We need a sprocket gear for our motorised 8 mm tape feeder: the wheel that catches the holes in the component tape and pulls it under the pick-up window, driven by the feeder's motor through gear teeth. Customers run these feeders all day on pick-and-place machines and will also buy the wheel as a spare. Count on 2,000 a year, and it should cost us under 20 dollars to make. We have a small-parts shop with milling, grinding, EDM, moulding, turning, presses and gear cutting, plus the usual outside suppliers for tooling, heat treatment, castings, plating and catalogue parts.

The tape is to IEC 60286-3 / EIA-481, paper or plastic, 0.2 to 1.0 mm thick. Steps are 4 mm or 2 mm, and the controller works in whole degrees. After calibration a hole should stop within 0.05 mm of its place. Normal pull is 5 N, a jam gives 20 N, and speed reaches 120 rpm in short bursts. There's paper dust about, and nobody will oil anything near the tape.

It goes on a fixed 5 h5 axle with a 0.3 mm lead chamfer. A shoulder and an end screw, both 6 mm across, clamp whatever stands still, with up to 300 N. The shoulder is 0.3 mm off the feeder wall, and the tape's hole line runs 2.46 mm from the shoulder; we can shim that. The steel pinion is module 0.5, 20 degrees, on the side of the hole line away from the wall. Its mount and the tape track can still move to suit your diameters. Stay under 45 mm across, 7.5 mm along the axle and 35 g, since the motor starts and stops it at every part. The motor always approaches its stop from the same side. Our camera jig calibrates hole by hole, so it must be able to tell where to start.

The designer's answer:

**What the tape leaves me**

The holes are 1.5 mm at the smallest, 4 mm apart with 0.1 mm of pitch error, and their line can sit 0.1 mm off. A pin has to fill the hole well enough to steer it, yet never jam in it. The worst load is 20 N on one pin. At a rim radius of 18.8 mm, worked out below, that is 20 × 0.0188 = 0.38 N m through everything between pin and pinion.

First the number of pins. A 2 mm step is half a pin pitch, so 180 degrees divided by the pin count must be whole. Thirty-six pins would measure nearly 48 mm over the tips, which is too big. Twenty would fit, but the pins next to the top one would rise only 0.63 mm above the rim line, against 0.86 mm with thirty. I take thirty: 12 degrees for 4 mm and 6 degrees for 2 mm.

The pitch circle is 30 × 4 / π = 38.2 mm, and the middle of the tape should lie on it. I set the rim for a 0.6 mm tape, so it is 37.6 mm across. Tapes of 0.2 and 1.0 mm are then wrong by 0.042 mm a pitch where they bend round the rim.

For the gear I want a whole number of teeth per step, so that every stop falls at the same point of the mesh. With steps of 6 degrees that allows only multiples of sixty. At module 0.5, 120 teeth would measure 61 mm across, far over the limit. Sixty give 30 mm on the pitch circle and 31 mm outside, and one tooth feeds 2 mm.

**One piece or two**

A single steel piece would save a joint. But the 31 mm gear would stand against a 40 mm wheel, and a hob can't run out past it. Shaping the teeth would need a groove, and thirty small pins would still have to be cut from the solid. So I make a thin hard pin wheel and a soft, easily cut gear, and screw them together.

The gear is free-cutting brass C360. At a jam its teeth carry 0.38 / 0.015 = 25 N, and 25 / (3.5 × 0.5 × 0.42) is about 34 MPa, which brass takes easily: even soft C360 yields only at about 120 MPa. Moulded acetal would be lighter, but I don't trust it to keep a bearing press fit and M2 threads for years. The face is 3.5 mm wide. At 5 mm the brass alone would add about 8 g and break the 35 g limit.

**Pins that fit a 1.5 mm hole**

The pin wheel is stainless 420, hardened because paper is abrasive, and 1.0 mm thick. The pins are about 0.75 mm wide at the rim, taper outward and stand 1.3 mm high. With 0.15 mm edge radii they measure 1.13 mm over the corners. In a centred hole that leaves about 0.53 mm of play along the tape, and 0.35 mm when the tape is 0.1 mm aside. A 1.2 mm wheel would leave only 0.03 mm in that last case.

Strength isn't the issue. Even with 20 N at the top of a 1.0 mm tape, 20 N mm over a section modulus of 0.087 mm³ is about 230 MPa. Hardened 420 yields above 1,000 MPa, which covers the notch effect at the root too.

At 2,000 a year the process decides the cost. Wire cutting means about 200 mm of outline per wheel; I estimate 19 dollars, nearly the whole budget. Fine-blanking from 1.2 mm strip comes to perhaps 6 dollars, still to be confirmed. The pins are narrower than the strip is thick, so this needs fine-blanking and not a plain stamping die.

The die wants 0.25 mm radii on every corner. In a plain corner at the pin's root, that radius would widen the pin to about 1.46 mm over its corners, and a 1.5 mm hole sitting 0.1 mm aside would ride up on it. So I put a 45-degree relief beside each pin. After rounding it is a little under 0.2 mm deep, and the radius has all but run out at rim level. The pin noses are fully rounded across the thickness, to lead into the holes. Faces, noses and bore are ground after hardening. A 1.5 mm hole near the rim, clear of the gear, marks the first pin for the camera.

**Turning without wobble or oil**

A plain bush is the cheap choice. At the full 7.5 mm length, an H7 bore on the h5 axle has up to 0.017 mm of play, which lets the pins swing 0.017 / 7.5 × 20 = 0.045 mm sideways while new. Dry running only adds to that. One ball bearing would leave the wheel to tip within its internal play.

I use two flanged, shielded MF85ZZ bearings, 5 × 8 × 2.5 mm, greased for life. Their ball rows are 4 mm apart and the pins run between them. Pull and tooth force together stay under 50 N at a jam, against a static rating of roughly 100 N for each bearing.

The outer rings press into one 7.99 mm bore, with their flanges against the gear at both ends. The inner rings are clamped on the axle. With nothing between them, the end screw would squeeze the balls, so a stainless 303 spacer takes the clamp. Its nominal length is 1.42 mm, which moves each ring in by 0.04 mm to take up the play. Spacers are ground in grades and picked for under 0.01 mm of end play. At 300 N the ring contact, from 5.2 to 5.6 mm across, sees about 90 MPa, and 303 holds to about 200.

The wheel's underside stands 2 mm from the rear bearing's outer face. That puts the middle of the pins 2.5 − 0.04 = 2.46 mm from the shoulder. The rear flange clears the feeder wall by 0.26 mm.

**Joining wheel to gear**

The gear's 13 h6 hub centres the wheel's H5 bore, with 0 to 0.019 mm of play. Hub and bearing seat are turned in one chucking, so they run true to each other; hobbing and tapping follow.

Three M2 × 4 countersunk screws on a 10 mm radius clamp the faces. Their heads are 0.85 mm high and lie flush in the 1.0 mm wheel. They engage 2.8 mm of thread and stop 0.5 mm below the gear's front. Taking a cautious 330 N per screw at 0.2 N m and a friction of 0.1, the joint holds 1,000 × 0.1 × 0.010 = 1.0 N m, over twice the jam torque.

**Order of assembly**

The front bearing goes into the gear first, then the wheel over the hub, then the screws. The spacer is picked and dropped in, and the rear bearing is pressed in last, because it swells the hub slightly and could spoil the wheel's sliding fit.

**Check against the brief**

- Under 45 mm across: met, 40.2 mm over the pins.
- Under 7.5 mm along the axle: met, 6.5 mm.
- Under 35 g: met, about 30 g, of which the gear is about 21 g.
- Whole-degree steps: met, 12 and 6 degrees.
- Hole line and axle: met, 2.46 mm nominal on a 5 mm bore, with the gear on the side away from the wall.
- 20 N jam: met by calculation for pins, teeth, screws and bearings.
- 120 rpm: met, slow for these bearings, which catalogues rate for tens of thousands.
- Stop within 0.05 mm: not met for every tape, and to be tested on the rest. Hub play and bearings can give 0.019 + 0.005 = 0.024 mm of run-out before the wheel's own error; calibrating each pin should remove most of it. It can't remove the tape's own errors, 0.042 mm a pitch from thickness and 0.1 mm from punching, at any hole but the one being pulled. Even that one shifts on its pin by half of 0.53 − 0.35 mm, or 0.09 mm, when the tape sits 0.1 mm aside, so the feeder needs calibrating for each reel. Which pin pulls, and how far from the window, has to be worked out first.
- Tape to the standard: met by calculation at nominal size only. The worst case is two successive pitches of 3.9 mm in a 1.0 mm tape that also sits 0.1 mm aside. It needs 0.1 + 0.042 = 0.14 mm on each side of a pin, and half of the 0.35 mm play gives 0.17 mm. The 0.03 mm left must cover errors in pin width and spacing, which still need limits on the drawing. Pins 0.1 mm wider would touch there by about 0.02 mm, and the tape would have to shift sideways in its track to free itself. Before the blanking die is ordered, the blanker has to confirm such slim pins in 1.2 mm strip.
- Dust and no oiling: shields and lifetime grease serve this; there is no further seal and the gear teeth run dry, so wear in dust is to be tested.
- Camera start mark: met by the hole at the first pin.
- Sold as a spare: met, it comes complete. The loose spacer lies at most 0.15 mm aside, so the axle's 0.3 mm chamfer finds it.
- Under 20 dollars: not costed as a whole; prices for all pieces and the assembly must be added up before release. Blanked pins, brass bar and catalogue bearings serve it.

I accept three burdens. The bearing bore must be held to ±0.003 mm and gauged, or the press fit eats the bearings' play. Each spacer has to be measured for and picked. And nothing in the wheel holds it between steps: the motor must, and its one-sided approach has to keep the 0.03 mm of tooth backlash closed.

design.py (build123d, millimetres) builds the pieces and their assembly, and ends with product, the parts list, where each made piece names the folder of its shop programs. Its other words: bodies: what moves as one, the first standing still; joins: how the copies of a body hold; joints: a tree, each at 0 in the pose drawn; order: each copy with the way it comes from, and how far; show: about six seconds of the product at work; stands: false if it is held, hung or bolted down; mounted: what a wall, door or bench holds; part_of: the larger machine; yearly: how many are made in a year; spec: the ratings, loads, sizes and flows of such a product; tolerances: datums, sizes and fits that matter, by piece.

FILE: design.py
"""Tape feeder sprocket: a pin wheel screwed to a spur gear that turns on two ball bearings."""
from math import acos, cos, degrees, isclose, pi, radians, tan

from build123d import *


# Carrier tape to IEC 60286-3 (EIA-481): holes of 1.5, at a pitch of 4 +-0.1 and 1.75 +-0.1 from the edge
TAPE_PITCH = 4
TAPE_T = 0.6  # midway between tapes of 0.2 and 1.0

# Pin wheel
PINS = 30
PIN_STEP = 360 / PINS
RIM_R = (PINS * TAPE_PITCH / pi - TAPE_T) / 2  # the middle of the tape lies on the pitch circle
WHEEL_T = 1
PIN_H = 1.3
PIN_W = 0.8
PIN_TIP_W = 0.6
TIP_R = RIM_R + PIN_H
BLANK_R = TIP_R + 0.1  # over the pins before their noses are ground
PIN_NOSE_R = WHEEL_T / 2
PIN_EDGE_R = 0.15  # barrel-polished, so that no corner notches the tape
RELIEF = 0.5  # a notch of 45 degrees beside each pin, so that the tape lies flat on the rim
PIN_ROOT_R = RIM_R - RELIEF
CORNER_R = 0.25  # all round the fine-blanked outline
INDEX_D = 1.5  # marks the first pin
INDEX_R = 17
WHEEL_BORE = 13  # ground to H5

# Flanged ball bearings MF85ZZ, whose radial play of 0.013 to 0.02 (MC5) leaves room for the press fit,
# back to back on the feeder's axle of 5 h5
BEARING_BORE = 5
BEARING_D = 8
BEARING_W = 2.5
FLANGE_D = 9.2
FLANGE_W = 0.6
RING_EDGE = 0.1
INNER_RING_D = 5.8
OUTER_FACE_D = 7.3
SHIELD_SUNK = 0.15
SHIELD_GAP = 0.1
RING_SHIFT = 0.04  # each inner ring moves in this far to take up its play

# Spur gear, basic rack to ISO 53
MODULE = 0.5
TEETH = 60  # one tooth feeds 2 mm of tape
PRESSURE_ANGLE = 20
BACKLASH = 0.03
PITCH_R = MODULE * TEETH / 2
GEAR_R = PITCH_R + MODULE
ROOT_R = PITCH_R - 1.25 * MODULE
ROOT_FILLET = 0.3 * MODULE
GEAR_W = 3.5
CHAMFER = 0.2
STAND_OFF = 2  # of the pin wheel from the rear bearing's face
HUB_D = WHEEL_BORE - 0.005  # centres the pin wheel
HUB_BAND = [-0.006, 0.005]  # 13 h6
HUB_H = WHEEL_T + STAND_OFF - FLANGE_W  # the rear flange lies on its end
UNDERCUT, UNDERCUT_D = 0.1, 17.5  # sinks the tool's radius at the hub's foot into the back
SEAT_D = BEARING_D - 0.01  # one reamed bore, a light press fit for both bearings
SEAT_BAND = [-0.003, 0.003]
SEAT_LEAD = 0.1
FLANGE_POCKET_D = 9.8  # the front flange lies flush in it
HEIGHT = STAND_OFF + WHEEL_T + GEAR_W

# Spacer between the inner rings: clamping them on the axle takes up the play and can't crush the balls
SPACER_L = HEIGHT - 2 * (BEARING_W + RING_SHIFT)  # graded, and picked for under 0.01 of end play
SPACER_BORE = 5.1
SPACER_D = 6.2
COLLAR_D, COLLAR_W = 7.7, 1  # keeps it in line until the axle is in

# Countersunk precision screws M2 x 4, JCIS 10-70 class 3, tightened to 0.2 N m
SCREWS = 3
SCREW_CIRCLE_R = 10
SCREW_ANGLE = -3  # from the first pin
SCREW_D = 2
SCREW_PITCH = 0.4
SCREW_L = 4
SCREW_POINT = 0.2
HEAD_D, HEAD_H = 3.5, 0.85
RECESS_D, RECESS_W, RECESS_H = 2, 0.45, 0.9
CLEARANCE_D = 2.4
COUNTERSINK_D = SCREW_D + 2 * HEAD_H  # the heads lie flush
MOUTH_D = 2.6  # chamfer of the tapped holes

WHEEL_TURN = -48
GEAR_TURN = WHEEL_TURN + SCREW_ANGLE
GEAR_Z = STAND_OFF + WHEEL_T

JAM_PULL = 20  # newtons on one pin when the tape jams


def make_pin_wheel():
    """Underside on z = 0, first pin on +x."""
    with BuildPart() as wheel:
        with BuildSketch() as outline:
            Circle(RIM_R)
            with PolarLocations(PIN_ROOT_R, PINS):
                Polygon((0, PIN_W / 2), (0, -PIN_W / 2), (RELIEF, -PIN_W / 2 - RELIEF),
                        (RELIEF, PIN_W / 2 + RELIEF), align=None, mode=Mode.SUBTRACT)
                Polygon((0, PIN_W / 2), (0, -PIN_W / 2), (BLANK_R - PIN_ROOT_R, -PIN_TIP_W / 2),
                        (BLANK_R - PIN_ROOT_R, PIN_TIP_W / 2), align=None)
            fillet(outline.vertices(), CORNER_R)
        extrude(amount=WHEEL_T)
        Hole(WHEEL_BORE / 2)
        with Locations((INDEX_R, 0)):
            Hole(INDEX_D / 2)
        with PolarLocations(SCREW_CIRCLE_R, SCREWS, SCREW_ANGLE), Locations(Rot(X=180)):
            CounterSinkHole(CLEARANCE_D / 2, COUNTERSINK_D / 2, counter_sink_angle=90)
        with BuildSketch(Plane.XZ):  # the pins' noses
            with Locations((0, PIN_NOSE_R)):
                SlotOverall(2 * TIP_R, WHEEL_T)
            split(bisect_by=Plane.YZ)
        revolve(axis=Axis.Z, mode=Mode.INTERSECT)
        rim = wheel.edges().filter_by(GeomType.CIRCLE).filter_by(lambda edge: isclose(edge.radius, RIM_R))
        fillet(rim, PIN_EDGE_R)  # runs on through the reliefs and over each pin
    return wheel.part


def flank_point(r):
    """The involute at radius r, on the +y side of a tooth gap that lies on +x."""
    at_pitch = radians(PRESSURE_ANGLE)
    at_r = acos(PITCH_R * cos(at_pitch) / r)
    half_gap = (pi * MODULE / 2 + BACKLASH) / (2 * PITCH_R)
    half_gap += (tan(at_r) - at_r) - (tan(at_pitch) - at_pitch)
    return Vector(r, 0).rotate(Axis.Z, degrees(half_gap))


def make_gear():
    """The back, which takes the pin wheel, on z = 0; a tooth and a tapped hole on +x."""
    root, pitch, tip = (flank_point(r) for r in (ROOT_R, PITCH_R, GEAR_R + CHAMFER))
    with BuildSketch() as tooth_gap:
        with BuildLine():
            mirror(ThreePointArc(root, pitch, tip), Plane.XZ)  # one arc for the hobbed involute
            ThreePointArc(root, (ROOT_R, 0), (root.X, -root.Y))
            Line(tip, (tip.X, -tip.Y))
        make_face()
        fillet(tooth_gap.vertices().group_by(Axis.X)[0], ROOT_FILLET)
    with BuildPart() as gear:
        with BuildSketch(Plane.XZ) as section:
            Polygon((SEAT_D / 2, -HUB_H), (HUB_D / 2, -HUB_H), (HUB_D / 2, UNDERCUT), (UNDERCUT_D / 2, 0),
                    (GEAR_R, 0), (GEAR_R, GEAR_W), (FLANGE_POCKET_D / 2, GEAR_W),
                    (FLANGE_POCKET_D / 2, GEAR_W - FLANGE_W), (SEAT_D / 2, GEAR_W - FLANGE_W), align=None)
            hub_end, back, *_, front = (row.sort_by(Axis.X) for row in section.vertices().group_by(Axis.Y))
            chamfer([hub_end[-1], back[-1], *front], CHAMFER)
            chamfer(section.vertices().group_by(Axis.X)[0], SEAT_LEAD)
        revolve(axis=Axis.Z)
        with BuildSketch():
            with PolarLocations(0, TEETH, 180 / TEETH):
                add(tooth_gap.sketch)
        extrude(amount=GEAR_W, mode=Mode.SUBTRACT)
        with Locations((0, 0, GEAR_W)), PolarLocations(SCREW_CIRCLE_R, SCREWS):
            CounterSinkHole(SCREW_D / 2, MOUTH_D / 2, counter_sink_angle=90)
    return gear.part


def make_bearing_outer():
    """Outer ring with both shields, the flange on z = 0."""
    # Balls, cage and grease are drawn solid with the ring
    with BuildPart() as ring:
        for d, width in ((BEARING_D, BEARING_W), (FLANGE_D, FLANGE_W)):
            with BuildSketch():
                Circle(d / 2)
            extrude(amount=width)
        flange_end, _, plain_end = ring.edges().filter_by(GeomType.CIRCLE).group_by(Axis.Z)
        fillet(flange_end + plain_end, RING_EDGE)
        with Locations(Pos(Z=BEARING_W), Rot(X=180)):
            CounterBoreHole(INNER_RING_D / 2 + SHIELD_GAP, OUTER_FACE_D / 2, SHIELD_SUNK)
    return ring.part


def make_bearing_inner():
    """Inner ring, which the feeder's axle holds still."""
    with BuildPart() as ring:
        with BuildSketch():
            Circle(INNER_RING_D / 2)
            Circle(BEARING_BORE / 2, mode=Mode.SUBTRACT)
        extrude(amount=BEARING_W)
        fillet(ring.edges().filter_by(GeomType.CIRCLE), RING_EDGE)
    return ring.part


def make_spacer():
    """Its middle on z = 0."""
    with BuildPart() as spacer:
        Cylinder(SPACER_D / 2, SPACER_L)
        Cylinder(COLLAR_D / 2, COLLAR_W)
        Hole(SPACER_BORE / 2)
    return spacer.part


def make_screw():
    """Top of the head on z = 0, shank toward -z."""
    head_rim = HEAD_H - (HEAD_D - SCREW_D) / 2
    with BuildPart() as screw:
        with BuildSketch(Plane.XZ):
            Polygon((0, 0), (0, -SCREW_L), (SCREW_D / 2, -SCREW_L), (SCREW_D / 2, -HEAD_H),
                    (HEAD_D / 2, -head_rim), (HEAD_D / 2, 0), align=None)
        revolve(axis=Axis.Z)
        chamfer(screw.edges().filter_by(GeomType.CIRCLE).sort_by(Axis.Z)[0], SCREW_POINT)
        for plane in (Plane.XZ, Plane.YZ):  # cross recess
            with BuildSketch(plane):
                Polygon((-RECESS_D / 2, 0), (-RECESS_W, -RECESS_H), (RECESS_W, -RECESS_H),
                        (RECESS_D / 2, 0), align=None)
            extrude(amount=RECESS_W / 2, both=True, mode=Mode.SUBTRACT)
    return screw.part


if __name__ == "__main__":
    inner, outer, screw = make_bearing_inner(), make_bearing_outer(), make_screw()
    screw_places = PolarLocations(SCREW_CIRCLE_R, SCREWS, GEAR_TURN)
    assembly = Compound(children=[
        Location((0, 0, HEIGHT - RING_SHIFT), (180, 0, 0)) * inner,  # Bearing inner-1
        Location((0, 0, HEIGHT), (180, 0, 0)) * outer,  # Bearing outer-1
        Location((0, 0, RING_SHIFT)) * inner,  # Bearing inner-2
        Location((0, 0, 0)) * outer,  # Bearing outer-2
        Location((0, 0, HEIGHT / 2)) * make_spacer(),  # Spacer-1
        Location((0, 0, GEAR_Z), GEAR_TURN) * make_gear(),  # Gear-1
        Location((0, 0, STAND_OFF), WHEEL_TURN) * make_pin_wheel(),  # Pin wheel-1
        *[place * Location((0, 0, STAND_OFF), (180, 0, 0)) * screw for place in screw_places],  # Screw
    ])

BEARING = {"bought": f"flanged shielded ball bearing MF85ZZ {BEARING_BORE}x{BEARING_D}x{BEARING_W}, class P5, play MC5",
           "material": "bearing steel 100Cr6", "finish": "steel"}
SCREW_COPIES = [f"Screw-{n + 1}" for n in range(SCREWS)]

product = {
    "name": "Tape feeder sprocket with spur gear",
    "yearly": 2000,
    "part_of": "SMT tape feeder",
    "pieces": {
        "Gear": {"folder": "gear", "material": "brass C360", "finish": "brass"},
        "Pin wheel": {"folder": "pin_wheel", "material": "stainless steel 420", "finish": "stainless steel"},
        "Spacer": {"folder": "spacer", "material": "stainless steel 303", "finish": "stainless steel"},
        "Bearing inner": BEARING,
        "Bearing outer": BEARING,
        "Screw": {"bought": f"countersunk cross-recess screw M{SCREW_D}x{SCREW_L}, JCIS 10-70 class 3, with locking patch",
                  "material": "stainless steel 304", "finish": "stainless steel",
                  "threads": [{"male": True, "d": SCREW_D, "pitch": SCREW_PITCH,
                               "from": [0, 0, -HEAD_H], "to": [0, 0, -SCREW_L]}]},
    },
    "bodies": {"axle": ["Bearing inner-1", "Bearing inner-2", "Spacer-1"],
               "wheel": ["Bearing outer-1", "Bearing outer-2", "Gear-1", "Pin wheel-1", *SCREW_COPIES]},
    "joins": [["Bearing outer-1", "Gear-1", "press"], ["Bearing outer-2", "Gear-1", "press"]],
    "tolerances": {
        "Gear": {"datums": [[-SCREW_CIRCLE_R, 0, 0], [SEAT_D / 2, 0, -HUB_H / 2]],
                 "features": [{"at": [SEAT_D / 2, 0, -HUB_H / 2], "size": SEAT_BAND},
                              {"at": [HUB_D / 2, 0, -HUB_H / 2], "size": HUB_BAND}]},
        "Pin wheel": {"features": [{"at": [WHEEL_BORE / 2, 0, WHEEL_T / 2], "size": "H5"}]},
    },
    "joints": [{"name": "feed", "type": "hinge", "on": "axle", "moves": "wheel",
                "at": [0, 0, HEIGHT / 2], "axis": [0, 0, 1]}],
    "order": [
        {"put": ["Gear-1"]},
        {"put": ["Bearing outer-1", "Bearing inner-1"], "from": [0, 0, 1], "travel": 10},
        {"put": ["Pin wheel-1"], "from": [0, 0, -1], "travel": 10},
        {"put": SCREW_COPIES, "from": [0, 0, -1], "travel": 10},
        {"put": ["Spacer-1"], "from": [0, 0, -1], "travel": 10},
        {"put": ["Bearing outer-2", "Bearing inner-2"], "from": [0, 0, -1], "travel": 10},  # last, as it swells the hub
    ],
    "show": [*[{"move": {"feed": n * PIN_STEP}, "seconds": 0.5} for n in range(1, 7)],
             {"move": {"feed": 360}, "seconds": 3, "steady": True}],
    "stands": False,
    # Clamped between the shoulder and the end screw of the feeder's axle, both 6 across
    "mounted": ["Bearing inner-1", "Bearing inner-2"],
    "spec": {
        "size": [2 * TIP_R, 2 * TIP_R, HEIGHT], "grams": 30, "rpm": 120, "range_c": [15, 40],
        # The pins mate only with the holes of the tape, whose width the feeder's track guides
        "mates": [["Pin wheel-1", "tape 8"], ["Bearing inner-1", "axle 5 h5"], ["Bearing inner-2", "axle 5 h5"],
                  ["Gear-1", "pinion module 0.5"]],
        # The feeder's pinion gives this torque and holds the wheel between steps
        "loads": [{"joint": "feed", "newton_metres": JAM_PULL * RIM_R / 1000}],
    },
}
